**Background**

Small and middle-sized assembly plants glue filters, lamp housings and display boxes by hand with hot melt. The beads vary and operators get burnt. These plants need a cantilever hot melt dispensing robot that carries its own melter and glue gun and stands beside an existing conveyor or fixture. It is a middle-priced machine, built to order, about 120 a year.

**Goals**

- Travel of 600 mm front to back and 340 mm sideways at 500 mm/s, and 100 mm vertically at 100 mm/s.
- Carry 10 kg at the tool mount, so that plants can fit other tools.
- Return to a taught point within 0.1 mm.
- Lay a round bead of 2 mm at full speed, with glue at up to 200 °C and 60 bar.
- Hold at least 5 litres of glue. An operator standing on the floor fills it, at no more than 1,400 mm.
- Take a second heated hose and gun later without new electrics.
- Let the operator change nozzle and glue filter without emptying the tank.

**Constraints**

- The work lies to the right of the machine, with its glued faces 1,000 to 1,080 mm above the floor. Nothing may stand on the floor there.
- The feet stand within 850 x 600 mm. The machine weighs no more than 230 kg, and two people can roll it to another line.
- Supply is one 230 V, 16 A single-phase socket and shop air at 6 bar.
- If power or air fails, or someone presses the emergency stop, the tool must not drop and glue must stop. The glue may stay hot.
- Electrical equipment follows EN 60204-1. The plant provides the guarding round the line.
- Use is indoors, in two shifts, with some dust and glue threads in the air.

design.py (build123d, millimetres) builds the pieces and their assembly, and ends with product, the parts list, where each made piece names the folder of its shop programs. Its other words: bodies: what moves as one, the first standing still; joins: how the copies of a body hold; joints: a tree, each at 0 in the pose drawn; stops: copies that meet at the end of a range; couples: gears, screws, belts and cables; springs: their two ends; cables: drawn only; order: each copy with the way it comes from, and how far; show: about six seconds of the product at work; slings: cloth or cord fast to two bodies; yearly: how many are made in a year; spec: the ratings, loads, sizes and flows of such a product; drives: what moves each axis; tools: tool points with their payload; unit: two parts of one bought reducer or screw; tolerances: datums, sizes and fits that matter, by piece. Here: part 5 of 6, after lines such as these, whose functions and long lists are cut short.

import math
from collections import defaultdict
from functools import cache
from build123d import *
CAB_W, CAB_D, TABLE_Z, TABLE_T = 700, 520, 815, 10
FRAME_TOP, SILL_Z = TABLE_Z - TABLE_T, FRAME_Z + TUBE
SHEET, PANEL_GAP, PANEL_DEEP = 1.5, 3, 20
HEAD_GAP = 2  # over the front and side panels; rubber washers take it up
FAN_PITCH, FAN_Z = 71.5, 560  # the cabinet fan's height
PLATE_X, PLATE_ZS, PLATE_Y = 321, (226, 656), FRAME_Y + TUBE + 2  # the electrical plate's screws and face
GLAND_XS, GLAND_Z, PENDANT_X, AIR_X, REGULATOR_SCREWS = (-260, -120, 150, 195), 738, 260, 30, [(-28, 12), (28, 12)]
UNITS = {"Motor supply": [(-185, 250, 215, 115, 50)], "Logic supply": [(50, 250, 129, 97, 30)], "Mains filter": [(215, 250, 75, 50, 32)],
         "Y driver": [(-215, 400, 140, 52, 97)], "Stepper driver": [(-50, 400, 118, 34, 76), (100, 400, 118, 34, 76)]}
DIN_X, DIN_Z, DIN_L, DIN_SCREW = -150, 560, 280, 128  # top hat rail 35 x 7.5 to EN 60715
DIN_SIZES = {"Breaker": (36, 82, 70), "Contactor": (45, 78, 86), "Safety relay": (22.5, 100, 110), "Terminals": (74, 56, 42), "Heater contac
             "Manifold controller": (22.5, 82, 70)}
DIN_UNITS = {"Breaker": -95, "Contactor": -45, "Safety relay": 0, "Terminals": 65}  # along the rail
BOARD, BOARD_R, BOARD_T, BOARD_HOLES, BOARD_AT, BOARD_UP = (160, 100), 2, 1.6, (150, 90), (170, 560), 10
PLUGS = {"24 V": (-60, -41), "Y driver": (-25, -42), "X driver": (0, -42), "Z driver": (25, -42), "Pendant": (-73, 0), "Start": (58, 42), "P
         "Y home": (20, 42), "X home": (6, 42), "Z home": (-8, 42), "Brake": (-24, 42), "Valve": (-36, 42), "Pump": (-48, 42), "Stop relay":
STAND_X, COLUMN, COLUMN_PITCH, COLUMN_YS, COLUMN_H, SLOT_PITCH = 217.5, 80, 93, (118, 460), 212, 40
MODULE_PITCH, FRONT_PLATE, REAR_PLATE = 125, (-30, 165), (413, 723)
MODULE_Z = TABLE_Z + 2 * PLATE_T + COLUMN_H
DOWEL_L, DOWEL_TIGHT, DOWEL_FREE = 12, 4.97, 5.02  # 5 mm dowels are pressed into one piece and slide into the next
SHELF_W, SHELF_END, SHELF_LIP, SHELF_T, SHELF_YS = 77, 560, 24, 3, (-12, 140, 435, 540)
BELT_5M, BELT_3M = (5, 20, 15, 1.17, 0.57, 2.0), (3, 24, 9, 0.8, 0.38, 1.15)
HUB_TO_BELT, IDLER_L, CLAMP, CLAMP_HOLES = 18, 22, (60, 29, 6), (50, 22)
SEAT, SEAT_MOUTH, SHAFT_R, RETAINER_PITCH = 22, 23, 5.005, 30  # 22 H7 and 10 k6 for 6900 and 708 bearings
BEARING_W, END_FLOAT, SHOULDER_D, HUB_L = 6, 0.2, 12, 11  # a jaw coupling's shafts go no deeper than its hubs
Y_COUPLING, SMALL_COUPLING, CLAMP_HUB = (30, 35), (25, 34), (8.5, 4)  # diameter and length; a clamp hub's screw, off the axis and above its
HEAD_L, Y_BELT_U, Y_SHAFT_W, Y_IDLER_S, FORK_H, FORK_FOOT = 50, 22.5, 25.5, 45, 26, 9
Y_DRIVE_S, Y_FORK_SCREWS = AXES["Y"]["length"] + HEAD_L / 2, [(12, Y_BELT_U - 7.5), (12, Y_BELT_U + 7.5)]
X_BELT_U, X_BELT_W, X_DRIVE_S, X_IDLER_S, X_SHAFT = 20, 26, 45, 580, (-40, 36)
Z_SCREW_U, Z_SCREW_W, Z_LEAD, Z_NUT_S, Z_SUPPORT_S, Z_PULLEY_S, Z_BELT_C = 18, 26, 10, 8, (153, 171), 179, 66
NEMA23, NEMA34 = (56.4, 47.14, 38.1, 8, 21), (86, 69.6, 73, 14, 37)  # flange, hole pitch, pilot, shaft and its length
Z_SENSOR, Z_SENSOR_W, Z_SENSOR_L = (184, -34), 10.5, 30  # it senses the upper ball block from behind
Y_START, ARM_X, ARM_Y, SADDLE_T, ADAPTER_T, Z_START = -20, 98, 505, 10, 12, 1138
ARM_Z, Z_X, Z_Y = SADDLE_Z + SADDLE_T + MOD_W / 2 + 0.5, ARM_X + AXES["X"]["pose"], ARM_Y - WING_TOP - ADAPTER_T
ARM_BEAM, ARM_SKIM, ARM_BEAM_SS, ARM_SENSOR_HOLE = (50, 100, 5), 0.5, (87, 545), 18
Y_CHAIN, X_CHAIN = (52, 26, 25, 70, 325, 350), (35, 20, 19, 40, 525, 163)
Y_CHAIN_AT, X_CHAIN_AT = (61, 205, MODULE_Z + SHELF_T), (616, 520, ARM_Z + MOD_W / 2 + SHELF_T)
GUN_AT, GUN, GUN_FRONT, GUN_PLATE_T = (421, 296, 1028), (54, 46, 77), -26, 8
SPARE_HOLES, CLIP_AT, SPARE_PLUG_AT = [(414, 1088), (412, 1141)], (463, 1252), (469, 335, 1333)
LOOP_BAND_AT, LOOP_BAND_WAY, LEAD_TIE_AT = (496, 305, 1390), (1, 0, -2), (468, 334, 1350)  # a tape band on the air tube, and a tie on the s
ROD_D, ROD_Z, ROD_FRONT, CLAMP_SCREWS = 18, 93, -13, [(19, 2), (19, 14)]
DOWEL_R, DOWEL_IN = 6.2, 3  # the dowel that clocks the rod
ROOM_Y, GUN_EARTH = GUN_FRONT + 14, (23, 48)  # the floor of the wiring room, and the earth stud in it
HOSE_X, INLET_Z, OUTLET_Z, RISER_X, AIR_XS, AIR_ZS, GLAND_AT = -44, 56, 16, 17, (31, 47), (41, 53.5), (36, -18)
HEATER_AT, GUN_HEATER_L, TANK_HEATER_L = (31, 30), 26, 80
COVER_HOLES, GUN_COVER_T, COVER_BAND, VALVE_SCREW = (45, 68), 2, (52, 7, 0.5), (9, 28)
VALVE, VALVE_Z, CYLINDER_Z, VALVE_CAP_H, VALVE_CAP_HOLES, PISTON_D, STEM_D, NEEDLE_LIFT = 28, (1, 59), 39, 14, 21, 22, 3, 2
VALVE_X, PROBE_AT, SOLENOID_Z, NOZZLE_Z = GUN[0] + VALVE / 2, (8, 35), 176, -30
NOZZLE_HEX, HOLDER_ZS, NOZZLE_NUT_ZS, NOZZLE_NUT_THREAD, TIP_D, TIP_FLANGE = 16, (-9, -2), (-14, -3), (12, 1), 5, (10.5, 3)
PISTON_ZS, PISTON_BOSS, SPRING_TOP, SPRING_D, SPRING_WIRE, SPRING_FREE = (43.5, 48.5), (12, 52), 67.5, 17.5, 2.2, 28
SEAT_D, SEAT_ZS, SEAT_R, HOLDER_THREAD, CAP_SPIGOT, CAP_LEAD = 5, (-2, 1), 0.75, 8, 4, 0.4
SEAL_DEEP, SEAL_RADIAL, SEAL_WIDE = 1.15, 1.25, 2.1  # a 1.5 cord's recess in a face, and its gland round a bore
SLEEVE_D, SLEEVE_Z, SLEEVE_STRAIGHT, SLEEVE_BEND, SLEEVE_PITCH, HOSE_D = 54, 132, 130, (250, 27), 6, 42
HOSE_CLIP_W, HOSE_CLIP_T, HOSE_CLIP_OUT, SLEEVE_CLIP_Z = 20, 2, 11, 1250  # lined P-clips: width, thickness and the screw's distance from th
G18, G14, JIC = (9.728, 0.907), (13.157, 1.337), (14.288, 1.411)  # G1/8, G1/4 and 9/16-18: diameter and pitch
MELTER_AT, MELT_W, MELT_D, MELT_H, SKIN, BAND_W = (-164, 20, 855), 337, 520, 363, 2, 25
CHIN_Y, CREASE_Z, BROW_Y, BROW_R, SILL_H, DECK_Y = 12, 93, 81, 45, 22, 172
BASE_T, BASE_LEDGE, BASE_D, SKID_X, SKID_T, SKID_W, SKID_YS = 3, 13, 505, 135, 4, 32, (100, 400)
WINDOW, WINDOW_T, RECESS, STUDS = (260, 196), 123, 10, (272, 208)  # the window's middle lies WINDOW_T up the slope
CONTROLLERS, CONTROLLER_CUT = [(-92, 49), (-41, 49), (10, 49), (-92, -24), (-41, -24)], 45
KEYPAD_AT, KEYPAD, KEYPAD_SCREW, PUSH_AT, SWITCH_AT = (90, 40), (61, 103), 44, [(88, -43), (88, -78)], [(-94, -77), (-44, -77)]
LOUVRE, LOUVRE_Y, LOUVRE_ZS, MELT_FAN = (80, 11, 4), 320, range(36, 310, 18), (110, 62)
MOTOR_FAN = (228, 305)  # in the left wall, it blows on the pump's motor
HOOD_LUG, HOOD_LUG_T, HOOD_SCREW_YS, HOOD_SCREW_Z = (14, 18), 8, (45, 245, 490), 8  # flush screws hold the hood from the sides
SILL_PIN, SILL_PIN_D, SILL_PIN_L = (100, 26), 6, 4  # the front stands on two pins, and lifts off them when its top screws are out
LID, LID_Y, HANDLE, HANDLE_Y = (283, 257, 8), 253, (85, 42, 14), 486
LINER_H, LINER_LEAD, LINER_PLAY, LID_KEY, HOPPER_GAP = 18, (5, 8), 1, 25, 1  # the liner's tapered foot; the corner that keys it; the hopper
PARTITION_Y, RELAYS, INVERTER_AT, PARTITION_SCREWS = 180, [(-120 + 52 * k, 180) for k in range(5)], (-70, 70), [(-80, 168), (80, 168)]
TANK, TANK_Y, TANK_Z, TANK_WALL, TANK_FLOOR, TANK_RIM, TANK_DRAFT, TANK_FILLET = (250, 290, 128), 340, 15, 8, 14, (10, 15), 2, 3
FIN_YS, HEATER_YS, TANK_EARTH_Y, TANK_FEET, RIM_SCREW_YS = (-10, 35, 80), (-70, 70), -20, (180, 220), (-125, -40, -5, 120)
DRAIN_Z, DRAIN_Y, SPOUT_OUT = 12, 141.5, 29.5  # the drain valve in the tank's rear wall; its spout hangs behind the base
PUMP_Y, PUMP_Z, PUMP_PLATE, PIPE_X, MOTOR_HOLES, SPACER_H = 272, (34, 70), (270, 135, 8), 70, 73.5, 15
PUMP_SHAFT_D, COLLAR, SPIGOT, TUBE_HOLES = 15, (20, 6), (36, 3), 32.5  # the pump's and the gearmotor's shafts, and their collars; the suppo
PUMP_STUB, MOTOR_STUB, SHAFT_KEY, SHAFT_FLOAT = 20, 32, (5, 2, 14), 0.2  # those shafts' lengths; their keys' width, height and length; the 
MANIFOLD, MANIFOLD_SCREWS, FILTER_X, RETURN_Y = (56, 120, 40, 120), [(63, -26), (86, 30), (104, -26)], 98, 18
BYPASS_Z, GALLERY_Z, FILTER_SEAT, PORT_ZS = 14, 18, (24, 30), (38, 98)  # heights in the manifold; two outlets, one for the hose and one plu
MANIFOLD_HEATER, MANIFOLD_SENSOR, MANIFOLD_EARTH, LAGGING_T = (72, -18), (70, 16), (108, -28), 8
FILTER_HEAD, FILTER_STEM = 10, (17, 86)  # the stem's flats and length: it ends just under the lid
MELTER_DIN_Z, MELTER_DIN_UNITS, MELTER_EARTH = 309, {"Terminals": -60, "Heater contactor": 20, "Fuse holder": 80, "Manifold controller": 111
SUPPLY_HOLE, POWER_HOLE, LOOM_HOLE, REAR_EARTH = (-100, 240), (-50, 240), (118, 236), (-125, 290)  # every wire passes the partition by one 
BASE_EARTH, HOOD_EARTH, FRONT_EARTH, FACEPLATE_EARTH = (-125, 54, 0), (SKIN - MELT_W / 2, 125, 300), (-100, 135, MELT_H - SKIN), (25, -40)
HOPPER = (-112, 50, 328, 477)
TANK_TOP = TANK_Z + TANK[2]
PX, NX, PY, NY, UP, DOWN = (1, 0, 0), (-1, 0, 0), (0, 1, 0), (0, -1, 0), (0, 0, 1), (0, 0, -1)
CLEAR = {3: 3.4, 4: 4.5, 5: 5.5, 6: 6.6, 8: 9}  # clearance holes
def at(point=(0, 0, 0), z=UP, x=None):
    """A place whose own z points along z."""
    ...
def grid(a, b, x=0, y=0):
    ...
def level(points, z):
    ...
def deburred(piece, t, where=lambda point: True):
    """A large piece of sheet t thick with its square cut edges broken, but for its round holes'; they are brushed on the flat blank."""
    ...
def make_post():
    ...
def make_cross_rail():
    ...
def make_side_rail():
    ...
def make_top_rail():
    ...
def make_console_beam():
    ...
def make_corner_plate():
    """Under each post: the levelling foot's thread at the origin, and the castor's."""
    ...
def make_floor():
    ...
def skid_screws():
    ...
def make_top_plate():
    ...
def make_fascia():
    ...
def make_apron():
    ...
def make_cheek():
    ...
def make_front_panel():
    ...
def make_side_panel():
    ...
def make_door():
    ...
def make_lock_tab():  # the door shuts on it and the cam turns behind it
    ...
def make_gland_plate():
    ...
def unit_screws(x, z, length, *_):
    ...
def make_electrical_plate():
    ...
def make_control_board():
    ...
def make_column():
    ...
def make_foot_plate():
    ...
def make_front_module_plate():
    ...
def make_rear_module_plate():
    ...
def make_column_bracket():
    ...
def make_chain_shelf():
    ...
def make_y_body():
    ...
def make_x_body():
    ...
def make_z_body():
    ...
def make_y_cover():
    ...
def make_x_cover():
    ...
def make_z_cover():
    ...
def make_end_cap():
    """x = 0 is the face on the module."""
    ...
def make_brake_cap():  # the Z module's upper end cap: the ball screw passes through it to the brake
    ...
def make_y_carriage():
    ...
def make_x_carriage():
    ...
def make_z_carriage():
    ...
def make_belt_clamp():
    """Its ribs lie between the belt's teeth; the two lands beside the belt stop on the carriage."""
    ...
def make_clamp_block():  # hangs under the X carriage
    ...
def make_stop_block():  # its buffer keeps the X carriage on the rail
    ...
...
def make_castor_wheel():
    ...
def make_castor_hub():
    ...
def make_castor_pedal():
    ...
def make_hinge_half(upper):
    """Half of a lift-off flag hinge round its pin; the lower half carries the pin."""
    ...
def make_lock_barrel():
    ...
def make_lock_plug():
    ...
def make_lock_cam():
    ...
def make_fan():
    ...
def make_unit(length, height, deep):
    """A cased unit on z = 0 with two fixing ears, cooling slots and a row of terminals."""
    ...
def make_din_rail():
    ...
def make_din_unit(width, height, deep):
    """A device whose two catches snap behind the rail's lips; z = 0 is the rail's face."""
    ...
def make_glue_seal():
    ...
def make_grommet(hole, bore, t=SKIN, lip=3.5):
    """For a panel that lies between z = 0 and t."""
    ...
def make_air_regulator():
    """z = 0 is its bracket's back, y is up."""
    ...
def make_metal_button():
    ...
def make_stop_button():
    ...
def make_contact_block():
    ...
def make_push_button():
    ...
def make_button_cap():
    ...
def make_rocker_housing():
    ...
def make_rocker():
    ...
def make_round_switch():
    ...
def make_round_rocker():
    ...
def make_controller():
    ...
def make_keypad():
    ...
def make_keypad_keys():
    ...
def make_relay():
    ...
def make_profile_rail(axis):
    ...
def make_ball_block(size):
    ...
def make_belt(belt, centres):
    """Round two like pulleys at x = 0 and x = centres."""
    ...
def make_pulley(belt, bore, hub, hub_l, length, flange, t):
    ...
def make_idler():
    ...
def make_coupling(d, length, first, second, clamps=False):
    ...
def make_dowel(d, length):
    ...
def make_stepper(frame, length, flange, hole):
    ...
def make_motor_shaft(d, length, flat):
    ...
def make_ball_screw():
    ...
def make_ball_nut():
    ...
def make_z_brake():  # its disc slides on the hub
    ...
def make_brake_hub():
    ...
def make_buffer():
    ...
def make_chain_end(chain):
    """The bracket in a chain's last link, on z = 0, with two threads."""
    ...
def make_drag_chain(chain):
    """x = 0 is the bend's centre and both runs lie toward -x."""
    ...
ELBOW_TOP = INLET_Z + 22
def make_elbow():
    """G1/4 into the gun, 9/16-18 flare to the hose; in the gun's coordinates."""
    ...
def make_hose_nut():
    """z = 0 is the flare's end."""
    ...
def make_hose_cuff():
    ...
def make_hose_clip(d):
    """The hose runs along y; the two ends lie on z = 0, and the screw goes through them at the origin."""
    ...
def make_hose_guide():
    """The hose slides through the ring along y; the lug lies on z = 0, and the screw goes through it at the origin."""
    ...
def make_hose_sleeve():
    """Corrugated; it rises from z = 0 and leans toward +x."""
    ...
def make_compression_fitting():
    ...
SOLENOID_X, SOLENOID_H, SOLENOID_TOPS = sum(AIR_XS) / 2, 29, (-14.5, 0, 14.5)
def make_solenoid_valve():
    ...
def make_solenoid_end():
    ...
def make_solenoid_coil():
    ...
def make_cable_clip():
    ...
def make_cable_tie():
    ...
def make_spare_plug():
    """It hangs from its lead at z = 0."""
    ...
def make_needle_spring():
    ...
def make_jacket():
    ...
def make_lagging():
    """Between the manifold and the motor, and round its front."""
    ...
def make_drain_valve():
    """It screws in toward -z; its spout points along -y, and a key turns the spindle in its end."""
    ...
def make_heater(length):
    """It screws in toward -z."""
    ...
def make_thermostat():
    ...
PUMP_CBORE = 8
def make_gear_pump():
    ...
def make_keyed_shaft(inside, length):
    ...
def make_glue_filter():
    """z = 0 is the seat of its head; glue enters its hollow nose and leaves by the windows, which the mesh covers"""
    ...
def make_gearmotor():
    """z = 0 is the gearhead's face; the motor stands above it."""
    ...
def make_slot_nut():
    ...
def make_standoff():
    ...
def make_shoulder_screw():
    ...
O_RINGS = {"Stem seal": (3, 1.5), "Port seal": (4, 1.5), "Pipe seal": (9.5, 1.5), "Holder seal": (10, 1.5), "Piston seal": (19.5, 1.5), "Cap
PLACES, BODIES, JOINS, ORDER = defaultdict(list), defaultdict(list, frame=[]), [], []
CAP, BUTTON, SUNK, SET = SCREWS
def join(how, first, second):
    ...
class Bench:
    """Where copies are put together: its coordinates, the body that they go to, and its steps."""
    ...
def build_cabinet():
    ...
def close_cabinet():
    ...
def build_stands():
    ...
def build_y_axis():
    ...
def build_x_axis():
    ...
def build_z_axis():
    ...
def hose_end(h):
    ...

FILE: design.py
def build_gun():
    b = Bench(Pos(GUN_AT), "z slide")
    y = GUN_PLATE_Y - GUN_AT[1]
    p = b.aside()
    p.put("Gun plate", (0, y, ROD_Z))
    p.put("Rod dowel", at((DOWEL_R, y - GUN_PLATE_T + DOWEL_IN, ROD_Z), NY), way=NY)
    p.put("Gun rod", at((0, y - GUN_PLATE_T, ROD_Z), NY, PX), way=NY)
    p.screw(SUNK, 6, 16, [(0, y, ROD_Z)], PY)
    b.fit("gun plate", p, NY)
    w = Bench(body="z slide")
    w.screw(SUNK, 5, 16, [(x, GUN_PLATE_Y - GUN_PLATE_T, z) for x, z in GUN_PLATE_SCREWS], NY)
    w.put("Cable clip", at((CLIP_AT[0], GUN_PLATE_Y - GUN_PLATE_T, CLIP_AT[1]), NY, PX), way=NY)
    w.screw(BUTTON, 4, 8, [(CLIP_AT[0], GUN_PLATE_Y - GUN_PLATE_T - 1.2, CLIP_AT[1])], NY)
    w.put("Spare plug", SPARE_PLUG_AT, way=NY)
    w.put("Tape band", at(LOOP_BAND_AT, LOOP_BAND_WAY, PY), way="wound")
    w.put("Cable tie", LEAD_TIE_AT, way="tied")
    c = w.on(at((SLEEVE_CLIP_X, GUN_PLATE_Y - GUN_PLATE_T, SLEEVE_CLIP_Z), NY, PX))
    c.put("Clip spacer")
    clip = c.put("Sleeve clip", (0, 0, CLIP_SPACER_L))
    c.screw(BUTTON, 6, 40, [(0, 0, CLIP_SPACER_L + 2 * HOSE_CLIP_T)])
    v = b.aside(Pos(VALVE_X, 0, 0))
    v.put("Valve body")
    v.put("Stem seal", (0, 0, STEM_SEAL_Z), way=DOWN)
    v.put("Needle bush", way=DOWN)
    v.put("Glue seal", (0, 0, GLUE_SEAL_Z), way=DOWN)
    v.put("Holder seal", (0, 0, VALVE_Z[0] + SEAL_DEEP / 2), way=DOWN)
    h = v.aside()
    holder = h.put("Seat holder")
    join("press", h.put("Valve seat", (0, 0, SEAT_ZS[0])), holder)
    v.fit("seat", h, DOWN)
    v.put("Port seal", (0, 0, HOLDER_ZS[0] + SEAL_DEEP / 2), way=DOWN)
    n = v.aside()
    n.put("Nozzle nut")
    n.put("Nozzle")
    v.fit("nozzle", n, DOWN)
    n = v.aside(body="needle")
    needle = n.put("Needle")
    join("press", n.put("Piston"), needle)
    n.put("Piston seal", (0, 0, PISTON_SEAL_Z))
    v.fit("needle", n)
    v.put("Needle spring", (0, 0, PISTON_ZS[1]))
    v.put("Cap seal", (0, 0, VALVE_Z[1] - SEAL_WIDE / 2))
    v.put("Valve cap")
    top = VALVE_Z[1] + VALVE_CAP_H
    v.screw(BUTTON, 3, 20, level(grid(VALVE_CAP_HOLES, VALVE_CAP_HOLES), top))
    v.put("Adjuster nut", (0, 0, top))
    v.screw(CAP, 6, 30, [(0, 0, PISTON_BOSS[1] + NEEDLE_LIFT + 30)], locked=False)  # sets the needle's lift
    v.put("Temperature sensor", at((PROBE_AT[0], -VALVE / 2, PROBE_AT[1]), NY), way=NY)
    g = b.aside()
    g.put("Gun block")
    g.put("Riser plug", at((RISER_X, 0, 0), DOWN), way=DOWN)
    g.put("Glue plug", at((0, 0, OUTLET_Z), NX), way=NX)
    g.put("Gun heater", at((HEATER_AT[0], ROOM_Y, HEATER_AT[1]), NY), way=NY)
    g.put("Earth stud", at((GUN_EARTH[0], ROOM_Y, GUN_EARTH[1]), NY), way=NY)
    g.put("Gun gland", (*GLAND_AT, GUN[2]))
    g.put("Gun cover", (0, GUN_FRONT, 0), way=NY)
    g.screw(BUTTON, 3, 6, [(x, GUN_FRONT - GUN_COVER_T + COVER_BAND[2], z) for x, z in GUN_COVER_SCREWS], NY)
    g.put("Port seal", *[at((x - SEAL_DEEP / 2, y, z), PX) for x, y, z in GUN_PORTS], way=PX)
    g.fit("glue valve", v, PX)
    g.screw(CAP, 4, 30, [(GUN[0] + VALVE - 4.5, y, VALVE_SCREW[1]) for y in (-VALVE_SCREW[0], VALVE_SCREW[0])], PX)
    g.put("Gun clamp")
    g.screw(BUTTON, 4, 12, level(CLAMP_SCREWS, CLAMP_Z + CLAMP_FOOT))
    g.put("Hose elbow", way=NX)
    lower = g.put("Pipe fitting", *[at((x, 0, GUN[2]), UP, PY) for x in AIR_XS])
    pipes = g.put("Air pipe", *[(x, 0, AIR_TUBE_ZS[0]) for x in AIR_XS])
    s = g.aside(Pos(SOLENOID_X, 0, SOLENOID_Z))
    s.step(s.add("Solenoid valve") + s.add("Solenoid coil") + s.add("Solenoid end"))
    upper = s.put("Pipe fitting", *[at((x - SOLENOID_X, 0, 0), DOWN, PY) for x in AIR_XS], way=DOWN)
    s.put("Silencer", *[(x, 0, SOLENOID_H) for x in SOLENOID_TOPS[::2]])
    s.put("Air fitting", at((0, 0, SOLENOID_H), UP, PY))
    g.fit("solenoid", s)
    for pipe, *ends in zip(pipes, lower, upper):
        join("crimp", [pipe], ends)  # the fittings' nuts drive ferrules into the pipes, and can be undone
    b.fit("gun", g, NY)
    b.screw(CAP, 6, 20, [(0, sum(CLAMP_YS) / 2, ROD_Z + ROD_D / 2 - 1.03 + 20)])
    cuff = hose_end(b.on(Pos(HOSE_X, 0, ELBOW_TOP)))
    sleeve = b.put("Hose sleeve", SLEEVE_PLACE)
    join("press", sleeve, cuff)  # slid along the hose, pushed over the cuff and taped
    join("clamp", clip, sleeve)  # the clip takes the hose's drag off the elbow


SLEEVE_PLACE = Location((HOSE_X, 0, SLEEVE_Z), (0, 0, 120))

def build_melter():
    b = Bench()
    m = b.aside(Pos(MELTER_AT))
    base, middle = m.put("Melter base"), sum(SKID_YS) / 2
    m.earth(BASE_EARTH, UP, base)
    join("weld", m.put("Hood lug", *[at((side * (HALF - SKIN), y, 0), UP, (side, 0, 0)) for side in (-1, 1) for y in HOOD_SCREW_YS]), base)
    for side in (-1, 1):
        s = m.aside()
        skid = s.put("Skid", Location((side * SKID_X, middle, -BASE_T - SKID_H), (0, 0, 90 + side * 90)))
        s.clinch(6, [(x, y, SKID_T - BASE_T - SKID_H) for x, y in skid_screws() if x * side > 0], UP, skid, [(0, 0, 10), (-side * 60, 0, 0)])
        m.fit("left skid" if side < 0 else "right skid", s, DOWN)
        join("weld", skid, base)
    t = m.aside(Pos(0, TANK_Y, TANK_Z))
    tank, z = t.put("Tank"), TANK_FLOOR / 2
    for side in (-1, 1):
        t.put("Tank heater", *[at((side * HEATER_X, y, z), (side, 0, 0)) for y in HEATER_YS], way=(side, 0, 0))
    lean = math.radians(TANK_DRAFT)
    wall = at((-tank_side(z), 0, z), (-math.cos(lean), 0, -math.sin(lean)), PY)
    t.put("Overheat thermostat", wall, way=NX)
    t.on(wall).screw(BUTTON, 4, 6, [(x, 0, 0.8) for x in (-15, 15)])
    for piece, y in (("Temperature sensor", 0), ("Earth stud", TANK_EARTH_Y)):
        t.put(piece, at((tank_side(z), y, z), (math.cos(lean), 0, -math.sin(lean)), PY), way=PX)
    t.put("Drain valve", at((0, DRAIN_Y, DRAIN_Z), PY, NX), way=PY)  # with thread sealant
    join("glue", t.put("Insulating jacket", way="wound"), tank)  # wrapped round and held by foil tape
    m.put("Tank foot", *level(grid(*TANK_FEET, 0, TANK_Y), 0))
    m.fit("tank", t)
    m.screw(CAP, 6, 25, level(grid(*TANK_FEET, 0, TANK_Y), -BASE_T), DOWN)
    c = m.aside()
    cover, centre = c.put("Tank cover", (0, 0, TANK_TOP)), (sum(HOPPER[:2]) / 2, sum(HOPPER[2:]) / 2)
    halves = [c.put("Hopper half", Location((*centre, TANK_TOP + SHEET), (0, 0, turn)), travel=250) for turn in (0, 180)]
    join("weld", halves[0], halves[1] + cover)
    join("weld", halves[1], cover)
    m.fit("hopper", c)
    m.screw(BUTTON, 5, 8, [(x, TANK_Y + y, TANK_TOP + SHEET) for x, y in RIM_SCREWS if y > -30])
    p, top = m.aside(Pos(0, PUMP_Y, 0)), MANIFOLD_Z
    p.shakes = True
    p.step(p.add("Gear pump") + p.add("Pump rotor", (0, 0, PUMP_Z[1]), body="pump shaft"))
    p.put("Pump shaft", body="pump shaft")
    p.put("Support tube")
    p.screw(CAP, 5, 35, level(grid(TUBE_HOLES, TUBE_HOLES), PUMP_Z[0] + PUMP_CBORE), DOWN)
    p.put("Pump plate", (0, 0, TANK_TOP))
    p.screw(CAP, 5, 16, level(grid(TUBE_HOLES, TUBE_HOLES), top))
    o = p.aside(Pos(PIPE_X, 0, 0))
    o.put("Outlet pipe")
    o.put("Pipe seal", (0, 0, PIPE_ZS[0] + 3.5), way=DOWN)
    o.put("Pipe seal", (0, 0, PIPE_ZS[1] - 3.5))
    p.fit("outlet pipe", o)
    f = p.on(Pos(0, 0, top))
    manifold = f.put("Manifold")
    p.screw(CAP, 6, 20, level(MANIFOLD_SCREWS, TANK_TOP), DOWN)
    for piece, place in (("Manifold heater", MANIFOLD_HEATER), ("Temperature sensor", MANIFOLD_SENSOR), ("Earth stud", MANIFOLD_EARTH)):
        f.put(piece, (*place, MANIFOLD[3]))
    f.put("Outlet plug", at((FILTER_X, MANIFOLD[2], PORT_ZS[1]), PY), way=PY)  # until a second hose is fitted
    f.put("Glue plug", at((MANIFOLD[1], 0, GALLERY_Z), PX), way=PX)
    s = f.aside(Pos(FILTER_X, 0, MANIFOLD[3]))
    cartridge = s.put("Glue filter")
    join("weld", s.put("Filter stem", (0, 0, FILTER_HEAD)), cartridge)  # before the filter's seals go on
    f.fit("filter", s)
    join("glue", f.put("Manifold lagging", way=(-1, -1, 0), travel=20), manifold)  # held by foil tape with silicone adhesive for 260 C
    f.put("Bypass valve", at((PIPE_X, MANIFOLD[2], BYPASS_Z), PY), way=PY)
    p.put("Motor spacer", *level(grid(MOTOR_HOLES, MOTOR_HOLES), top))
    p.step(p.add("Pump gearmotor", (0, 0, MOTOR_Z)) + p.add("Gearmotor shaft", at((0, 0, MOTOR_Z), DOWN, PX), body="pump shaft"))
    p.screw(CAP, 6, 90, level(grid(MOTOR_HOLES, MOTOR_HOLES), MOTOR_Z + 60), way=[(0, 0, 220)])
    m.fit("pump unit", p, travel=200)
    m.screw(CAP, 5, 16, [(x, TANK_Y + y, top) for x, y in RIM_SCREWS if y < -30])
    h = m.on(Pos(0, PUMP_Y, top) * at((FILTER_X, MANIFOLD[2], PORT_ZS[0]), PY))
    h.put("Hose adapter")
    hose_end(h.on(Pos(0, 0, 20)))
    e = m.aside(Pos(0, PARTITION_Y, 0))
    wall = e.put("Partition")
    e.clinch(4, [(x, SKIN, z) for x, z in PARTITION_NUTS], PY, wall)
    e.clinch(4, [(x, y - PARTITION_Y, SKIN) for x, y in PARTITION_SCREWS], UP, wall)
    e.put("Partition grommet", *[at((x, 0, z), PY) for x, z in (SUPPLY_HOLE, POWER_HOLE, LOOM_HOLE)], way=NY)
    e.put("Solid state relay", *[at((x, 0, z), NY) for x, z in RELAYS], way=NY)
    e.screw(BUTTON, 4, 8, [(x, -3, z) for x, z in RELAY_SCREWS], NY)
    e.put("Inverter", at((INVERTER_AT[0], 0, INVERTER_AT[1]), NY), way=NY)
    e.screw(BUTTON, 4, 8, [(x, -2, z) for x, z in unit_screws(*INVERTER_AT, *INVERTER)], NY)
    rail = e.put("DIN rail", at((0, 0, MELTER_DIN_Z), NY), way=NY)
    e.screw(BUTTON, 4, 6, [(x, -1, MELTER_DIN_Z) for x in (-DIN_SCREW, DIN_SCREW)], NY)
    for piece, x in MELTER_DIN_UNITS.items():
        join("snap", e.put(piece, at((x, -7.5, MELTER_DIN_Z), NY), way=NY), rail)
    e.put("Earth stud", at((MELTER_EARTH[0], 0, MELTER_EARTH[1]), NY), way=NY)
    m.fit("partition", e, [(0, -10, 0), (0, 0, 400)])
    m.screw(BUTTON, 4, 8, level(PARTITION_SCREWS, -BASE_T), DOWN)
    h = m.aside()  # the hood, TIG welded, dressed and coated; its clinch nuts are pressed in first
    deck = h.put("Deck", (0, 0, MELT_H))
    ledge = h.put("Ledge", (0, 0, MELT_H - SKIN), way=DOWN)
    h.clinch(4, level(FRONT_SCREWS, MELT_H - 2 * SKIN), DOWN, ledge)
    join("weld", ledge, deck)
    bands = [h.put("Edge band", (side * (HALF - BAND_W / 2), 0, 0), way=(side, 0, 0)) for side in (-1, 1)]
    sill = h.put("Sill", way=NY)
    for side, band, piece in zip((-1, 1), bands, ("Melter left side", "Melter right side")):
        s = h.aside()
        wall = s.put(piece, (side * HALF, 0, 0))
        s.clinch(4, [(x, MELT_D - SKIN, z) for x, z in REAR_SCREWS if x * side > 0], NY, wall, [(0, -10, 0), (-side * 60, 0, 0)])
        if side < 0:
            s.earth(HOOD_EARTH, PX, wall)
        h.fit(piece.lower(), s, (side, 0, 0))
        join("weld", band, deck + sill + wall)
    for side, place in ((1, MELT_FAN), (-1, MOTOR_FAN)):
        fan = h.on(at((side * (HALF - SKIN), *place), (-side, 0, 0)))
        fan.put("Fan", travel=60)
        fan.screw(BUTTON, 4, 12, level(grid(FAN_PITCH, FAN_PITCH), -SKIN), DOWN)
    m.fit("hood", h, travel=400)
    for side in (-1, 1):
        m.screw(SUNK, 3, 10, [(side * HALF, y, HOOD_SCREW_Z) for y in HOOD_SCREW_YS], (side, 0, 0))
    front = m.aside()
    sheet, f = front.put("Melter front"), front.on(PANEL)
    join("weld", front.put("Weld pin", *[at(p, DOWN) for p in level(SILL_PINS, SILL_H)], way=DOWN, travel=40), sheet)
    front.earth(FRONT_EARTH, DOWN, sheet)
    join("weld", f.put("Weld stud", *[at((x, y, -SKIN), DOWN) for x, y in grid(*STUDS)], way=DOWN, travel=40), sheet)
    f.put("Window frame", (0, 0, -SKIN), way=DOWN)
    f = f.on(Pos(0, 0, -SKIN - RECESS))
    s = f.aside()
    plate = s.put("Faceplate")
    s.clinch(3, level(KEYPAD_SCREWS, -SKIN), DOWN, plate)
    s.earth((*FACEPLATE_EARTH, -SKIN), DOWN, plate)
    f.fit("faceplate", s, DOWN)
    f.put("Nut M4", *[at((x, y, -SKIN), DOWN) for x, y in grid(*STUDS)], way=DOWN, travel=30)
    join("snap", f.put("Temperature controller", *level(CONTROLLERS, 0)), plate)  # each by its ratchet clips, pushed on from behind
    f.step(f.add("Inverter keypad", (*KEYPAD_AT, 0)) + f.add("Keypad keys", (*KEYPAD_AT, 0)))
    f.screw(BUTTON, 3, 8, level(KEYPAD_SCREWS, 3))
    for place, cap in zip(level(PUSH_AT, 0), ("Start cap", "Power cap")):
        f.step(f.add("Push button", place) + f.add(cap, place))
    f.put("Contact block", *level(PUSH_AT, -SKIN), way=DOWN, travel=60)
    for place in level(SWITCH_AT, 0):
        switch = f.add("Zone switch", place)
        f.step(switch + f.add("Zone rocker", place))
        join("snap", switch, plate)
    m.fit("melter front", front, [(0, 0, SILL_PIN_L + 0.5), (0, -250, 0)])
    m.screw(BUTTON, 4, 8, level(FRONT_SCREWS, MELT_H))
    r = m.aside(Pos(0, MELT_D, 0))
    r.earth((REAR_EARTH[0], 0, REAR_EARTH[1]), NY, r.put("Melter rear"))
    r.put("Cable gland", at((CORD_AT[0], SKIN, CORD_AT[1]), PY), way=PY)
    r.put("Gland nut", at((CORD_AT[0], 0, CORD_AT[1]), NY), way=NY)
    r.put("Hose socket", *[at((x, 0, SOCKET_Z), PY) for x in SOCKET_XS], way=NY)
    r.put("Hose socket nut", *[at((x, SKIN, SOCKET_Z), PY) for x in SOCKET_XS], way=PY)
    for piece, z in zip(("Hose grommet", "Blind grommet"), HOSE_OUT_ZS):
        r.put(piece, at((FILTER_X, 0, z), PY), way=PY)
    m.fit("melter rear", r, PY)
    m.screw(BUTTON, 4, 8, [(x, MELT_D + SKIN, z) for x, z in REAR_SCREWS], PY)
    lid, under = m.aside(body="lid"), MELT_H + LID[2] - SHEET
    pan_names = lid.put("Lid", at((0, LID_Y + LID[1] / 2, MELT_H + LID[2]), DOWN, PX))
    join("weld", lid.put("Lid liner", (*centre, under - LINER_H), way=DOWN), pan_names)  # stitch welds along its rim
    lid.put("Handle", (0, HANDLE_Y, MELT_H + LID[2]))
    lid.screw(BUTTON, 6, 10, [(x, HANDLE_Y, under) for x in (-HANDLE[0] / 2, HANDLE[0] / 2)], DOWN)
    m.fit("lid", lid)
    return m


build_cabinet()
MELTER = build_melter()
build_stands()
build_y_axis()
build_x_axis()
build_z_axis()
build_gun()
Bench().fit("melter", MELTER, UP, 450)
Bench().screw(CAP, 6, 20, [(MELTER_AT[0] + x, MELTER_AT[1] + y, FRAME_TOP) for x, y in skid_screws()], DOWN, way=[(0, 0, -160), (0, 600, 0)])
close_cabinet()


def copies(piece, part):
    return [place * part for place in PLACES[piece]]


if __name__ == "__main__":
    assembly = Compound(children=[
        *copies("Side rail", make_side_rail()),  # Side rail
        *copies("Top rail", make_top_rail()),  # Top rail
        *copies("Post", make_post()),  # Post
        *copies("Cross rail", make_cross_rail()),  # Cross rail
        *copies("Console beam", make_console_beam()),  # Console beam
        *copies("Corner plate", make_corner_plate()),  # Corner plate
        *copies("Apron", make_apron()),  # Apron
        *copies("Fascia", make_fascia()),  # Fascia
        *copies("Cheek", make_cheek()),  # Cheek
        *copies("Lock tab", make_lock_tab()),  # Lock tab
        *copies("Hinge pin leaf", make_hinge_half(False)),  # Hinge pin leaf
        *copies("Earth weld stud", make_stepped((4, 0, 9), (6, 0, 1), (-7, 1, 3), (9, 3, 4.5), (-7, 4.5, 7.7))),  # Earth weld stud
        *copies("Rivet nut M5", make_rivet_nut(5)),  # Rivet nut M5
        *copies("Rivet nut M6", make_rivet_nut(6)),  # Rivet nut M6
        *copies("Castor fork", make_castor_fork()),  # Castor fork
        *copies("Castor wheel", make_castor_wheel()),  # Castor wheel
        *copies("Castor hub", make_castor_hub()),  # Castor hub
        *copies("Castor pedal", make_castor_pedal()),  # Castor pedal
        *copies("Foot", make_foot()),  # Foot
        *copies("Foot ring", make_foot_ring()),  # Foot ring
        *copies("Foot pad", make_foot_pad()),  # Foot pad
        *copies("Foot nut", make_nut(16, 24, 8)),  # Foot nut
        *copies("Floor", make_floor()),  # Floor
        *copies("Button screw M5x10", make_button_screw(5, 10)),  # Button screw M5x10
        *copies("Fascia button", make_metal_button()),  # Fascia button
        *copies("Button nut", make_nut(22, 25, 3)),  # Button nut
        *copies("Emergency stop", make_stop_button()),  # Emergency stop
        *copies("Contact block", make_contact_block()),  # Contact block
        *copies("Mains switch", make_rocker_housing()),  # Mains switch
        *copies("Mains rocker", make_rocker()),  # Mains rocker
        *copies("Front panel", make_front_panel()),  # Front panel
        *copies("Panel washer", make_sleeve(14, 5.3, HEAD_GAP)),  # Panel washer
        *copies("Button screw M5x12", make_button_screw(5, 12)),  # Button screw M5x12
        *copies("Button screw M5x16", make_button_screw(5, 16)),  # Button screw M5x16
        *copies("Electrical plate", make_electrical_plate()),  # Electrical plate
        *copies("Clinch nut M4", make_clinch_nut(4, 7.9, 2)),  # Clinch nut M4
        *copies("Clinch nut M3", make_clinch_nut(3, 6.3, 1.5)),  # Clinch nut M3
        *copies("Motor supply", make_unit(*UNITS["Motor supply"][0][2:])),  # Motor supply
        *copies("Logic supply", make_unit(*UNITS["Logic supply"][0][2:])),  # Logic supply
        *copies("Mains filter", make_unit(*UNITS["Mains filter"][0][2:])),  # Mains filter
        *copies("Y driver", make_unit(*UNITS["Y driver"][0][2:])),  # Y driver
        *copies("Stepper driver", make_unit(*UNITS["Stepper driver"][0][2:])),  # Stepper driver
        *copies("Button screw M4x8", make_button_screw(4, 8)),  # Button screw M4x8
        *copies("DIN rail", make_din_rail()),  # DIN rail
        *copies("Button screw M4x6", make_button_screw(4, 6)),  # Button screw M4x6
        *copies("Breaker", make_din_unit(*DIN_SIZES["Breaker"])),  # Breaker
        *copies("Contactor", make_din_unit(*DIN_SIZES["Contactor"])),  # Contactor
        *copies("Safety relay", make_din_unit(*DIN_SIZES["Safety relay"])),  # Safety relay
        *copies("Terminals", make_din_unit(*DIN_SIZES["Terminals"])),  # Terminals
        *copies("Earth stud", make_stepped((4, -5, 9), (-7, 0, 3), (9, 3, 4.5), (-7, 4.5, 7.7))),  # Earth stud
        *copies("Standoff", make_standoff()),  # Standoff
        *copies("Control board", make_control_board()),  # Control board
        *copies("Button screw M3x6", make_button_screw(3, 6)),  # Button screw M3x6
        *copies("Gland plate", make_gland_plate()),  # Gland plate
        *copies("Cord gland", make_stepped((25, -10, 0), (-30, 0, 5), (28, 5, 26), bore=10)),  # Cord gland
        *copies("Cable gland", make_stepped((25, -10, 0), (-30, 0, 5), (28, 5, 26), bore=17)),  # Cable gland
        *copies("Gland nut", make_nut(25, 31, 6)),  # Gland nut
        *copies("Pendant socket", make_stepped((16, -7.5, 11.5), (19, -2.5, 0))),  # Pendant socket
        *copies("Pendant socket nut", make_nut(16, 18, 2)),  # Pendant socket nut
        *copies("Air regulator", make_air_regulator()),  # Air regulator
        *copies("Air fitting", make_stepped((G18[0], -6, 0), (-13, 0, 5), (11.8, 5, 16.5), (10, 16.5, 19), bore=6)),  # Air fitting
        *copies("Top plate", make_top_plate()),  # Top plate
        *copies("Countersunk screw M6x25", make_countersunk_screw(6, 25)),  # Countersunk screw M6x25
        *copies("Melter base", make_melter_base()),  # Melter base
        *copies("Hood lug", make_hood_lug()),  # Hood lug
        *copies("Skid", make_skid()),  # Skid
        *copies("Clinch nut M6", make_clinch_nut(6, 11, 4)),  # Clinch nut M6
        *copies("Tank", make_tank()),  # Tank
        *copies("Tank heater", make_heater(TANK_HEATER_L)),  # Tank heater
        *copies("Overheat thermostat", make_thermostat()),  # Overheat thermostat
        *copies("Temperature sensor", make_stepped((4, -5, 0), (-7, 0, 4), (4, 4, 8))),  # Temperature sensor
        *copies("Drain valve", make_drain_valve()),  # Drain valve
        *copies("Insulating jacket", make_jacket()),  # Insulating jacket
        *copies("Tank foot", make_sleeve(20, CLEAR[6], TANK_Z)),  # Tank foot
        *copies("Cap screw M6x25", make_cap_screw(6, 25)),  # Cap screw M6x25
        *copies("Tank cover", make_tank_cover()),  # Tank cover
        *copies("Hopper half", make_hopper_half()),  # Hopper half
        *copies("Button screw M5x8", make_button_screw(5, 8)),  # Button screw M5x8
        *copies("Gear pump", make_gear_pump()),  # Gear pump
        *copies("Pump rotor", make_keyed_shaft(30, PUMP_STUB)),  # Pump rotor
        *copies("Pump shaft", make_pump_shaft()),  # Pump shaft
        *copies("Support tube", make_support_tube()),  # Support tube
        *copies("Cap screw M5x35, thread lock", make_cap_screw(5, 35)),  # Cap screw M5x35, thread lock
        *copies("Pump plate", make_pump_plate()),  # Pump plate
        *copies("Cap screw M5x16, thread lock", make_cap_screw(5, 16)),  # Cap screw M5x16, thread lock
        *copies("Outlet pipe", make_outlet_pipe()),  # Outlet pipe
        *copies("Pipe seal", make_o_ring(*O_RINGS["Pipe seal"])),  # Pipe seal
        *copies("Manifold", make_manifold()),  # Manifold
        *copies("Cap screw M6x20, thread lock", make_cap_screw(6, 20)),  # Cap screw M6x20, thread lock
        *copies("Manifold heater", make_heater(TANK_HEATER_L)),  # Manifold heater
        *copies("Outlet plug", make_stepped((G14[0], -10, 0), (-17, 0, 8))),  # Outlet plug
        *copies("Glue plug", make_stepped((G18[0], -8, 0), (-12, 0, 8))),  # Glue plug
        *copies("Glue filter", make_glue_filter()),  # Glue filter
        *copies("Filter stem", make_filter_stem()),  # Filter stem
        *copies("Manifold lagging", make_lagging()),  # Manifold lagging
        *copies("Bypass valve", make_stepped((5.4, -32, -10), (G14[0], -10, 0), (-17, 0, 10), (8, 10, 20))),  # Bypass valve
        *copies("Motor spacer", make_sleeve(16, CLEAR[6], SPACER_H)),  # Motor spacer
        *copies("Pump gearmotor", make_gearmotor()),  # Pump gearmotor
        *copies("Gearmotor shaft", make_keyed_shaft(20, MOTOR_STUB)),  # Gearmotor shaft
        *copies("Cap screw M6x90, thread lock", make_cap_screw(6, 90)),  # Cap screw M6x90, thread lock
        *copies("Cap screw M5x16", make_cap_screw(5, 16)),  # Cap screw M5x16
        *copies("Hose adapter", make_stepped((G14[0], -10, 0), (-19, 0, 7), (JIC[0], 7, 20), bore=6)),  # Hose adapter
        *copies("Hose nut", make_hose_nut()),  # Hose nut
        *copies("Hose cuff", make_hose_cuff()),  # Hose cuff
        *copies("Partition", make_partition()),  # Partition
        *copies("Partition grommet", make_grommet(35, 28)),  # Partition grommet
        *copies("Solid state relay", make_relay()),  # Solid state relay
        *copies("Inverter", make_unit(*INVERTER)),  # Inverter
        *copies("Heater contactor", make_din_unit(*DIN_SIZES["Heater contactor"])),  # Heater contactor
        *copies("Fuse holder", make_din_unit(*DIN_SIZES["Fuse holder"])),  # Fuse holder
        *copies("Manifold controller", make_din_unit(*DIN_SIZES["Manifold controller"])),  # Manifold controller
        *copies("Deck", deburred(make_deck(), SKIN)),  # Deck
        *copies("Ledge", make_ledge()),  # Ledge
        *copies("Edge band", deburred(make_edge_band(), SKIN)),  # Edge band
        *copies("Sill", make_sill()),  # Sill
        *copies("Melter left side", deburred(make_melter_left_side(), SKIN, open_to_hand)),  # Melter left side
        *copies("Melter right side", deburred(make_melter_right_side(), SKIN, open_to_hand)),  # Melter right side
        *copies("Fan", make_fan()),  # Fan
        *copies("Button screw M4x12", make_button_screw(4, 12)),  # Button screw M4x12
        *copies("Countersunk screw M3x10", make_countersunk_screw(3, 10)),  # Countersunk screw M3x10
        *copies("Melter front", deburred(make_melter_front(), SKIN)),  # Melter front
        *copies("Weld pin", make_stepped((SILL_PIN_D, 0, SILL_PIN_L))),  # Weld pin
        *copies("Weld stud", make_stepped((4, 0, 20))),  # Weld stud
        *copies("Window frame", make_window_frame()),  # Window frame
        *copies("Faceplate", make_faceplate()),  # Faceplate
        *copies("Nut M4", make_nut(4, 7, 3.2)),  # Nut M4
        *copies("Temperature controller", make_controller()),  # Temperature controller
        *copies("Inverter keypad", make_keypad()),  # Inverter keypad
        *copies("Keypad keys", make_keypad_keys()),  # Keypad keys
        *copies("Button screw M3x8", make_button_screw(3, 8)),  # Button screw M3x8
        *copies("Push button", make_push_button()),  # Push button
        *copies("Start cap", make_button_cap()),  # Start cap
        *copies("Power cap", make_button_cap()),  # Power cap
        *copies("Zone switch", make_round_switch()),  # Zone switch
        *copies("Zone rocker", make_round_rocker()),  # Zone rocker
        *copies("Melter rear", make_melter_rear()),  # Melter rear
        *copies("Hose socket", make_stepped((20, -8.5, 13), (24, -2.5, 0))),  # Hose socket
        *copies("Hose socket nut", make_nut(20, 23, 2)),  # Hose socket nut
        *copies("Hose grommet", make_grommet(HOSE_D + 10, HOSE_D + 1)),  # Hose grommet
        *copies("Blind grommet", make_grommet(HOSE_D + 10, 0)),  # Blind grommet
        *copies("Lid", deburred(make_lid(), SHEET)),  # Lid
        *copies("Lid liner", make_lid_liner()),  # Lid liner
        *copies("Handle", make_handle()),  # Handle
        *copies("Button screw M6x10", make_button_screw(6, 10)),  # Button screw M6x10
        *copies("Foot plate", make_foot_plate()),  # Foot plate
        *copies("Column", make_column()),  # Column
        *copies("Cap screw M8x25, thread lock", make_cap_screw(8, 25)),  # Cap screw M8x25, thread lock
        *copies("Cap screw M6x16, thread lock", make_cap_screw(6, 16)),  # Cap screw M6x16, thread lock
        *copies("Slot nut", make_slot_nut()),  # Slot nut
        *copies("Front module plate", make_front_module_plate()),  # Front module plate
        *copies("Column bracket", make_column_bracket()),  # Column bracket
        *copies("Cap screw M8x18, thread lock", make_cap_screw(8, 18)),  # Cap screw M8x18, thread lock
        *copies("Cap screw M8x20, thread lock", make_cap_screw(8, 20)),  # Cap screw M8x20, thread lock
        *copies("Rear module plate", make_rear_module_plate()),  # Rear module plate
        *copies("Y body", make_y_body()),  # Y body
        *copies("Y rail", make_profile_rail("Y")),  # Y rail
        *copies("Cap screw M5x14, thread lock", make_cap_screw(5, 14)),  # Cap screw M5x14, thread lock
        *copies("Rail block 20", make_ball_block(20)),  # Rail block 20
        *copies("Dowel", make_dowel(5, DOWEL_L)),  # Dowel
        *copies("Idler fork", make_idler_fork()),  # Idler fork
        *copies("Idler bearing", make_stepped((12, -IDLER_L / 2, IDLER_L / 2), bore=8)),  # Idler bearing
        *copies("Idler pulley", make_idler()),  # Idler pulley
        *copies("Idler pin", make_turned([(0, 0), (3.5, 0), (4, 0.8), (4, 29.2), (3.5, 30), (0, 30)])),  # Idler pin
        *copies("Set screw M4x16, thread lock", make_set_screw(4, 16)),  # Set screw M4x16, thread lock
        *copies("Drive head", make_drive_head()),  # Drive head
        *copies("Buffer", make_buffer()),  # Buffer
        *copies("Head dowel", make_dowel(3, 10)),  # Head dowel
        *copies("Bearing outer ring", make_sleeve(22, 14.2, 6)),  # Bearing outer ring
        *copies("Bearing inner ring", make_sleeve(13.8, 10, 6)),  # Bearing inner ring
        *copies("Drive pulley", make_pulley(BELT_5M, SHOULDER_D, 23, 8, 28, 36, 1.5)),  # Drive pulley
        *copies("Link coupling", make_coupling(*SMALL_COUPLING, 10, 10, True)),  # Link coupling
        *copies("Y drive shaft", make_y_drive_shaft()),  # Y drive shaft
        *copies("Set screw M4x6, thread lock", make_set_screw(4, 6)),  # Set screw M4x6, thread lock
        *copies("Cap screw M3x10, thread lock", make_cap_screw(3, 10)),  # Cap screw M3x10, thread lock
        *copies("Y motor mount", make_y_motor_mount()),  # Y motor mount
        *copies("Y motor coupling", make_coupling(*Y_COUPLING, 10, 14)),  # Y motor coupling
        *copies("Y motor", make_stepper(NEMA34, 80, 9, 6.5)),  # Y motor
        *copies("Y motor shaft", make_motor_shaft(*NEMA34[3:], 6.3)),  # Y motor shaft
        *copies("End cap", make_end_cap()),  # End cap
        *copies("Cap screw M4x70, thread lock", make_cap_screw(4, 70)),  # Cap screw M4x70, thread lock
        *copies("Cap screw M4x16, thread lock", make_cap_screw(4, 16)),  # Cap screw M4x16, thread lock
        *copies("Y carriage", make_y_carriage()),  # Y carriage
        *copies("Belt clamp", make_belt_clamp()),  # Belt clamp
        *copies("Button screw M4x16, thread lock", make_button_screw(4, 16)),  # Button screw M4x16, thread lock
        *copies("Y belt", make_belt(BELT_5M, Y_DRIVE_S - Y_IDLER_S)),  # Y belt
        *copies("Y link shaft", make_y_link_shaft()),  # Y link shaft
        *copies("Bearing retainer", make_bearing_retainer()),  # Bearing retainer
        *copies("Button screw M3x6, thread lock", make_button_screw(3, 6)),  # Button screw M3x6, thread lock
        *copies("Button screw M6x16, thread lock", make_button_screw(6, 16)),  # Button screw M6x16, thread lock
        *copies("Home switch", make_stepped((8, -80, 0))),  # Home switch
        *copies("Sensor nut", make_nut(8, 13, 4)),  # Sensor nut
        *copies("Saddle", make_saddle()),  # Saddle
        *copies("Home flag", make_cap_screw(6, 6)),  # Home flag
        *copies("Y cover", make_y_cover()),  # Y cover
        *copies("Countersunk screw M3x8, thread lock", make_countersunk_screw(3, 8)),  # Countersunk screw M3x8, thread lock
        *copies("Hose bracket", make_hose_bracket()),  # Hose bracket
        *copies("Hose clip", make_hose_clip(HOSE_D)),  # Hose clip
        *copies("Hose guide", make_hose_guide()),  # Hose guide
        *copies("Button screw M6x10, thread lock", make_button_screw(6, 10)),  # Button screw M6x10, thread lock
        *copies("Chain shelf", deburred(make_chain_shelf(), SHELF_T)),  # Chain shelf
        *copies("Button screw M5x10, thread lock", make_button_screw(5, 10)),  # Button screw M5x10, thread lock
        *copies("Y drag chain", make_drag_chain(Y_CHAIN)),  # Y drag chain

        *copies("Y chain end", make_chain_end(Y_CHAIN)),  # Y chain end
        *copies("Button screw M4x8, thread lock", make_button_screw(4, 8)),  # Button screw M4x8, thread lock
        *copies("Y chain arm", make_y_chain_arm()),  # Y chain arm
        *copies("X body", make_x_body()),  # X body
        *copies("X rail", make_profile_rail("X")),  # X rail
        *copies("Rail block 15", make_ball_block(15)),  # Rail block 15
        *copies("Stop block", make_stop_block()),  # Stop block
        *copies("Cap screw M5x40, thread lock", make_cap_screw(5, 40)),  # Cap screw M5x40, thread lock
        *copies("Idler plate", make_idler_plate()),  # Idler plate
        *copies("Button screw M5x16, thread lock", make_button_screw(5, 16)),  # Button screw M5x16, thread lock
        *copies("Shoulder screw", make_shoulder_screw()),  # Shoulder screw
        *copies("X motor mount", make_x_motor_mount()),  # X motor mount
        *copies("X drive shaft", make_x_drive_shaft()),  # X drive shaft
        *copies("Cap screw M5x55, thread lock", make_cap_screw(5, 55)),  # Cap screw M5x55, thread lock
        *copies("X motor coupling", make_coupling(*SMALL_COUPLING, 10, 8)),  # X motor coupling
        *copies("X motor", make_stepper(NEMA23, 76, 5, 5.1)),  # X motor
        *copies("X motor shaft", make_motor_shaft(*NEMA23[3:], 3.5)),  # X motor shaft
        *copies("Cap screw M4x12, thread lock", make_cap_screw(4, 12)),  # Cap screw M4x12, thread lock
        *copies("X drive pulley", make_pulley(BELT_5M, 10, 23, 8, 28, 36, 1.5)),  # X drive pulley
        *copies("X carriage", make_x_carriage()),  # X carriage
        *copies("Clamp block", make_clamp_block()),  # Clamp block
        *copies("Countersunk screw M4x12, thread lock", make_countersunk_screw(4, 12)),  # Countersunk screw M4x12, thread lock
        *copies("X belt", make_belt(BELT_5M, X_IDLER_S - X_DRIVE_S)),  # X belt
        *copies("X cover", make_x_cover()),  # X cover
        *copies("Arm beam", make_arm_beam()),  # Arm beam
        *copies("Cap screw M6x12, thread lock", make_cap_screw(6, 12)),  # Cap screw M6x12, thread lock
        *copies("Beam grommet", make_grommet(ARM_SENSOR_HOLE, 10, ARM_BEAM[2], 1.5)),  # Beam grommet
        *copies("Cap screw M8x14, thread lock", make_cap_screw(8, 14)),  # Cap screw M8x14, thread lock
        *copies("Chain tray", make_chain_tray()),  # Chain tray
        *copies("X drag chain", make_drag_chain(X_CHAIN)),  # X drag chain
        *copies("X chain end", make_chain_end(X_CHAIN)),  # X chain end
        *copies("Z body", make_z_body()),  # Z body
        *copies("Z rail", make_profile_rail("Z")),  # Z rail
        *copies("Rail block 15 short", make_ball_block("15 short")),  # Rail block 15 short
        *copies("Screw support", make_screw_support()),  # Screw support
        *copies("Screw bearing outer ring", make_sleeve(22, 12.2, 14)),  # Screw bearing outer ring
        *copies("Screw bearing inner ring", make_sleeve(12, 8, 14)),  # Screw bearing inner ring
        *copies("Ball screw", make_ball_screw()),  # Ball screw
        *copies("Ball nut", make_ball_nut()),  # Ball nut
        *copies("Nut block", make_nut_block()),  # Nut block
        *copies("Screw lock nut", make_nut(8, 12, 6)),  # Screw lock nut
        *copies("Z pulley", make_pulley(BELT_3M, 6.35, 16, 7.5, 20.2, 26, 1.2)),  # Z pulley
        *copies("Set screw M4x4, thread lock", make_set_screw(4, 4)),  # Set screw M4x4, thread lock
        *copies("Z motor bracket", make_z_motor_bracket()),  # Z motor bracket
        *copies("Cap screw M5x20, thread lock", make_cap_screw(5, 20)),  # Cap screw M5x20, thread lock
        *copies("Z motor", make_stepper((*NEMA23[:3], 6.35), 53, 6, 4)),  # Z motor
        *copies("Z motor shaft", make_motor_shaft(6.35, NEMA23[4], 2.7)),  # Z motor shaft
        *copies("Z motor pulley", make_pulley(BELT_3M, 6.35, 16, 7.5, 20.2, 0, 0)),  # Z motor pulley
        *copies("Washer M4", make_sleeve(9, 4.3, 0.8)),  # Washer M4
        *copies("Button screw M4x12, thread lock", make_button_screw(4, 12)),  # Button screw M4x12, thread lock
        *copies("Z belt", make_belt(BELT_3M, Z_BELT_C)),  # Z belt
        *copies("Belt guard", make_belt_guard()),  # Belt guard
        *copies("Z home switch", make_stepped((5, -Z_SENSOR_L, 0))),  # Z home switch
        *copies("Z sensor nut", make_nut(5, 8, 2.5)),  # Z sensor nut
        *copies("Z carriage", make_z_carriage()),  # Z carriage
        *copies("Cap screw M4x20, thread lock", make_cap_screw(4, 20)),  # Cap screw M4x20, thread lock
        *copies("Countersunk screw M5x12, thread lock", make_countersunk_screw(5, 12)),  # Countersunk screw M5x12, thread lock
        *copies("Brake cap", make_brake_cap()),  # Brake cap
        *copies("Z stop pad", make_stepped((10, -3, 0))),  # Z stop pad
        *copies("Brake hub", make_brake_hub()),  # Brake hub
        *copies("Z brake", make_z_brake()),  # Z brake
        *copies("Cap screw M3x30, thread lock", make_cap_screw(3, 30)),  # Cap screw M3x30, thread lock
        *copies("Z cover", make_z_cover()),  # Z cover
        *copies("X chain arm", make_x_chain_arm()),  # X chain arm
        *copies("Z adapter", make_z_adapter()),  # Z adapter
        *copies("Button screw M4x10, thread lock", make_button_screw(4, 10)),  # Button screw M4x10, thread lock
        *copies("Gun plate", make_gun_plate()),  # Gun plate
        *copies("Rod dowel", make_turned([(0, 0), (1.3, 0), (1.5, 0.5), (1.5, 7.5), (1.3, 8), (0, 8)])),  # Rod dowel
        *copies("Gun rod", make_gun_rod()),  # Gun rod
        *copies("Countersunk screw M6x16, thread lock", make_countersunk_screw(6, 16)),  # Countersunk screw M6x16, thread lock
        *copies("Countersunk screw M5x16, thread lock", make_countersunk_screw(5, 16)),  # Countersunk screw M5x16, thread lock
        *copies("Cable clip", make_cable_clip()),  # Cable clip
        *copies("Spare plug", make_spare_plug()),  # Spare plug
        *copies("Tape band", make_stepped((11, -5, 5), bore=6)),  # Tape band
        *copies("Cable tie", make_cable_tie()),  # Cable tie
        *copies("Clip spacer", make_sleeve(14, CLEAR[6], CLIP_SPACER_L)),  # Clip spacer
        *copies("Sleeve clip", make_hose_clip(SLEEVE_D)),  # Sleeve clip
        *copies("Button screw M6x40, thread lock", make_button_screw(6, 40)),  # Button screw M6x40, thread lock
        *copies("Valve body", make_valve_body()),  # Valve body
        *copies("Stem seal", make_o_ring(*O_RINGS["Stem seal"])),  # Stem seal
        *copies("Needle bush", make_needle_bush()),  # Needle bush
        *copies("Glue seal", make_glue_seal()),  # Glue seal
        *copies("Holder seal", make_o_ring(*O_RINGS["Holder seal"])),  # Holder seal
        *copies("Seat holder", make_seat_holder()),  # Seat holder
        *copies("Valve seat", make_sleeve(SEAT_D + 0.02, 2 * SEAT_R, SEAT_ZS[1] - SEAT_ZS[0])),  # Valve seat
        *copies("Port seal", make_o_ring(*O_RINGS["Port seal"])),  # Port seal
        *copies("Nozzle nut", make_nozzle_nut()),  # Nozzle nut
        *copies("Nozzle", make_nozzle()),  # Nozzle
        *copies("Needle", make_needle()),  # Needle
        *copies("Piston", make_piston()),  # Piston
        *copies("Piston seal", make_o_ring(*O_RINGS["Piston seal"])),  # Piston seal
        *copies("Needle spring", make_needle_spring()),  # Needle spring
        *copies("Cap seal", make_o_ring(*O_RINGS["Cap seal"])),  # Cap seal
        *copies("Valve cap", make_valve_cap()),  # Valve cap
        *copies("Button screw M3x20, thread lock", make_button_screw(3, 20)),  # Button screw M3x20, thread lock
        *copies("Adjuster nut", make_sleeve(17, 6, 10)),  # Adjuster nut
        *copies("Cap screw M6x30", make_cap_screw(6, 30)),  # Cap screw M6x30
        *copies("Gun block", make_gun_block()),  # Gun block
        *copies("Riser plug", make_set_screw(8, 8)),  # Riser plug
        *copies("Gun heater", make_heater(GUN_HEATER_L)),  # Gun heater
        *copies("Gun gland", make_stepped((10, -6, 0), (-12, 0, 4), (12, 4, 13), (10, 13, 18), bore=7.6)),  # Gun gland
        *copies("Gun cover", make_gun_cover()),  # Gun cover
        *copies("Cap screw M4x30, thread lock", make_cap_screw(4, 30)),  # Cap screw M4x30, thread lock
        *copies("Gun clamp", make_gun_clamp()),  # Gun clamp
        *copies("Hose elbow", make_elbow()),  # Hose elbow
        *copies("Pipe fitting", make_compression_fitting()),  # Pipe fitting
        *copies("Air pipe", make_air_pipe()),  # Air pipe
        *copies("Solenoid valve", make_solenoid_valve()),  # Solenoid valve
        *copies("Solenoid coil", make_solenoid_coil()),  # Solenoid coil
        *copies("Solenoid end", make_solenoid_end()),  # Solenoid end
        *copies("Silencer", make_stepped((G18[0], -6, 0), (-12, 0, 3), (10, 3, 6))),  # Silencer
        *copies("Hose sleeve", make_hose_sleeve()),  # Hose sleeve
        *copies("Cap screw M6x20", make_cap_screw(6, 20)),  # Cap screw M6x20
        *copies("Side panel", deburred(make_side_panel(), SHEET)),  # Side panel
        *copies("Door", make_door()),  # Door
        *copies("Hinge door leaf", make_hinge_half(True)),  # Hinge door leaf
        *copies("Lock barrel", make_lock_barrel()),  # Lock barrel
        *copies("Lock plug", make_lock_plug()),  # Lock plug
        *copies("Lock nut", make_nut(19, 22, 3)),  # Lock nut
        *copies("Lock cam", make_lock_cam()),  # Lock cam
        *copies("Cam washer", make_sleeve(12, 4.3, 1)),  # Cam washer
        *copies("Button screw M4x6, thread lock", make_button_screw(4, 6)),  # Button screw M4x6, thread lock
    ])

Y_AXLE, Z_AXLE = [STAND_X, Y_START + Y_DRIVE_S, MODULE_Z + Y_SHAFT_W], [Z_X - Z_SCREW_U, Z_Y - Z_SCREW_W, Z_START + Z_PULLEY_S]
NOZZLE = [GUN_AT[0] + VALVE_X, GUN_AT[1], GUN_AT[2] + NOZZLE_Z]
BELT_RATIO = 360 / (BELT_5M[0] * BELT_5M[1])  # degrees a millimetre
LEFT_BELT_X = STAND_X - MODULE_PITCH / 2 - Y_BELT_U


def hinge(name, on, point, axis, **words):
    return {"name": name, "type": "hinge", "on": on, "moves": name, "at": list(point), "axis": list(axis), **words}


def slide(name, on, moves, point, axis, travel, **words):
    return {"name": name, "type": "slide", "on": on, "moves": moves, "at": list(point), "axis": list(axis), "range": list(travel), **words}


def bearing_seats(*points):
    return {"features": [{"at": list(p), "d": SEAT, "size": "H7"} for p in points]}


def waypoints(way):
    """Points in the product's frame, each on the body last named before it."""
    body, points = "frame", []
    for item in way:
        if isinstance(item, str):
            body = item
        else:
            points.append((body, Vector(item[:3]), Vector(item[3:]) if len(item) > 3 else None))
    return points


def cable(d, finish, points):
    return {"d": d, "finish": finish, "through": [[body, [round(v, 1) for v in p], [round(v, 3) for v in way.normalized()]] for body, p, way in points]}


def laid(d, *way, finish="black rubber"):
    """A cable in straight runs, its corners bent at a little over three diameters."""
    corners = waypoints(way)
    runs = [(b[1] - a[1]).normalized() for a, b in zip(corners, corners[1:])]
    points = [(*corners[0][:2], runs[0])]
    for (body, p, _), before, after in zip(corners[1:], runs, runs[1:]):
        reach = 3.3 * d * math.tan(math.radians(before.get_angle(after)) / 2)
        points += [(body, p - before * reach, before), (body, p + after * reach, after)] if reach > 0.1 else [(body, p, after)]
    return cable(d, finish, points + [(*corners[-1][:2], runs[-1])])


def looped(d, *way, finish="black rubber"):
    """A cable that hangs free through its points; three more numbers give a point's direction."""
    points = waypoints(way)
    runs = [(b[1] - a[1]).normalized() for a, b in zip(points, points[1:])]
    return cable(d, finish, [(body, p, given or a + b) for (body, p, given), a, b in zip(points, runs[:1] + runs, runs + runs[-1:])])


def joined(first, *others):
    """Each begins where the one before ends."""
    return {**first, "through": first["through"] + [point for other in others for point in other["through"][1:]]}


def inside(hose, first, last):
    """The way back through a hose, from one of its points to another."""
    return {"through": [[body, p, [-v for v in way]] for body, p, way in hose["through"][first:last + 1][::-1]]}


def unit_terminal(name, copy=0, row=0):
    x, z, length, _, deep = UNITS[name][copy]
    return (x + length / 2 - 7, PLATE_Y + deep - 14, z + row)


def din_terminal(name, side, across=0):
    _, height, deep = DIN_SIZES[name]
    return (DIN_X + DIN_UNITS[name] + across, PLATE_Y + 7.5 + 0.65 * deep, DIN_Z + side * 0.375 * height)


def board_plug(name):
    x, y = PLUGS[name]
    return (BOARD_AT[0] - x, PLATE_Y + BOARD_UP + BOARD_T, BOARD_AT[1] + y)


def wired(d, a, b, y, finish="grey plastic"):
    """Between two terminals on the electrical plate, by way of the depth y."""
    return laid(d, a, (a[0], y, a[2]), (b[0], y, b[2]), b, finish=finish)


def leaving(start, y, gland, x, z):
    """From a terminal through a gland in the cabinet's back; x and z are its place in the gland."""
    u, w = GLAND_XS[gland] + x, GLAND_Z + z
    return [start, (start[0], y, start[2]), (u, y + 60, w), (u, CAB_D + 70 + 2 * x, w)]


def round_the_bend(chain, along, fixed, moving, lower, upper):
    """From the point lower at a chain's fixed end to the point upper at its moving end."""
    ahead, r = Vector(along), (upper[2] - lower[2]) / 2
    foot = Vector(lower) + ahead * chain[4]
    return [(fixed, Vector(lower), ahead), (fixed, foot, ahead), (fixed, foot + ahead * r + Vector(0, 0, r), Vector(UP)), (moving, foot + Vector(0, 0, 2 * r), -ahead), (moving, Vector(upper), -ahead)]


def to_arm(d, out, lane, tier, *way, finish="black rubber"):
    """From the cabinet's back up behind the rear columns, through the wide chain and on along way; a lone number there is a y straight behind the chain."""
    (u, v, _), x, y = out[-1], Y_CHAIN_AT[0] + lane, Y_CHAIN_AT[1]
    low, high = Y_CHAIN_AT[2] + Y_CHAIN[1] / 2 + tier, chain_top(Y_CHAIN, Y_CHAIN_AT) - Y_CHAIN[1] / 2 - tier
    lower, upper = (x, y + Y_CHAIN[4], low), (x, y + Y_CHAIN[5], high)
    return joined(laid(d, *out, (u, v, 985), (x, v + 30, 1005), (x, v + 30, low), lower, finish=finish), cable(d, finish, round_the_bend(Y_CHAIN, NY, "frame", "arm", lower, upper)),
                  laid(d, "arm", upper, *[(x, p, high) if isinstance(p, int) else p for p in way]))
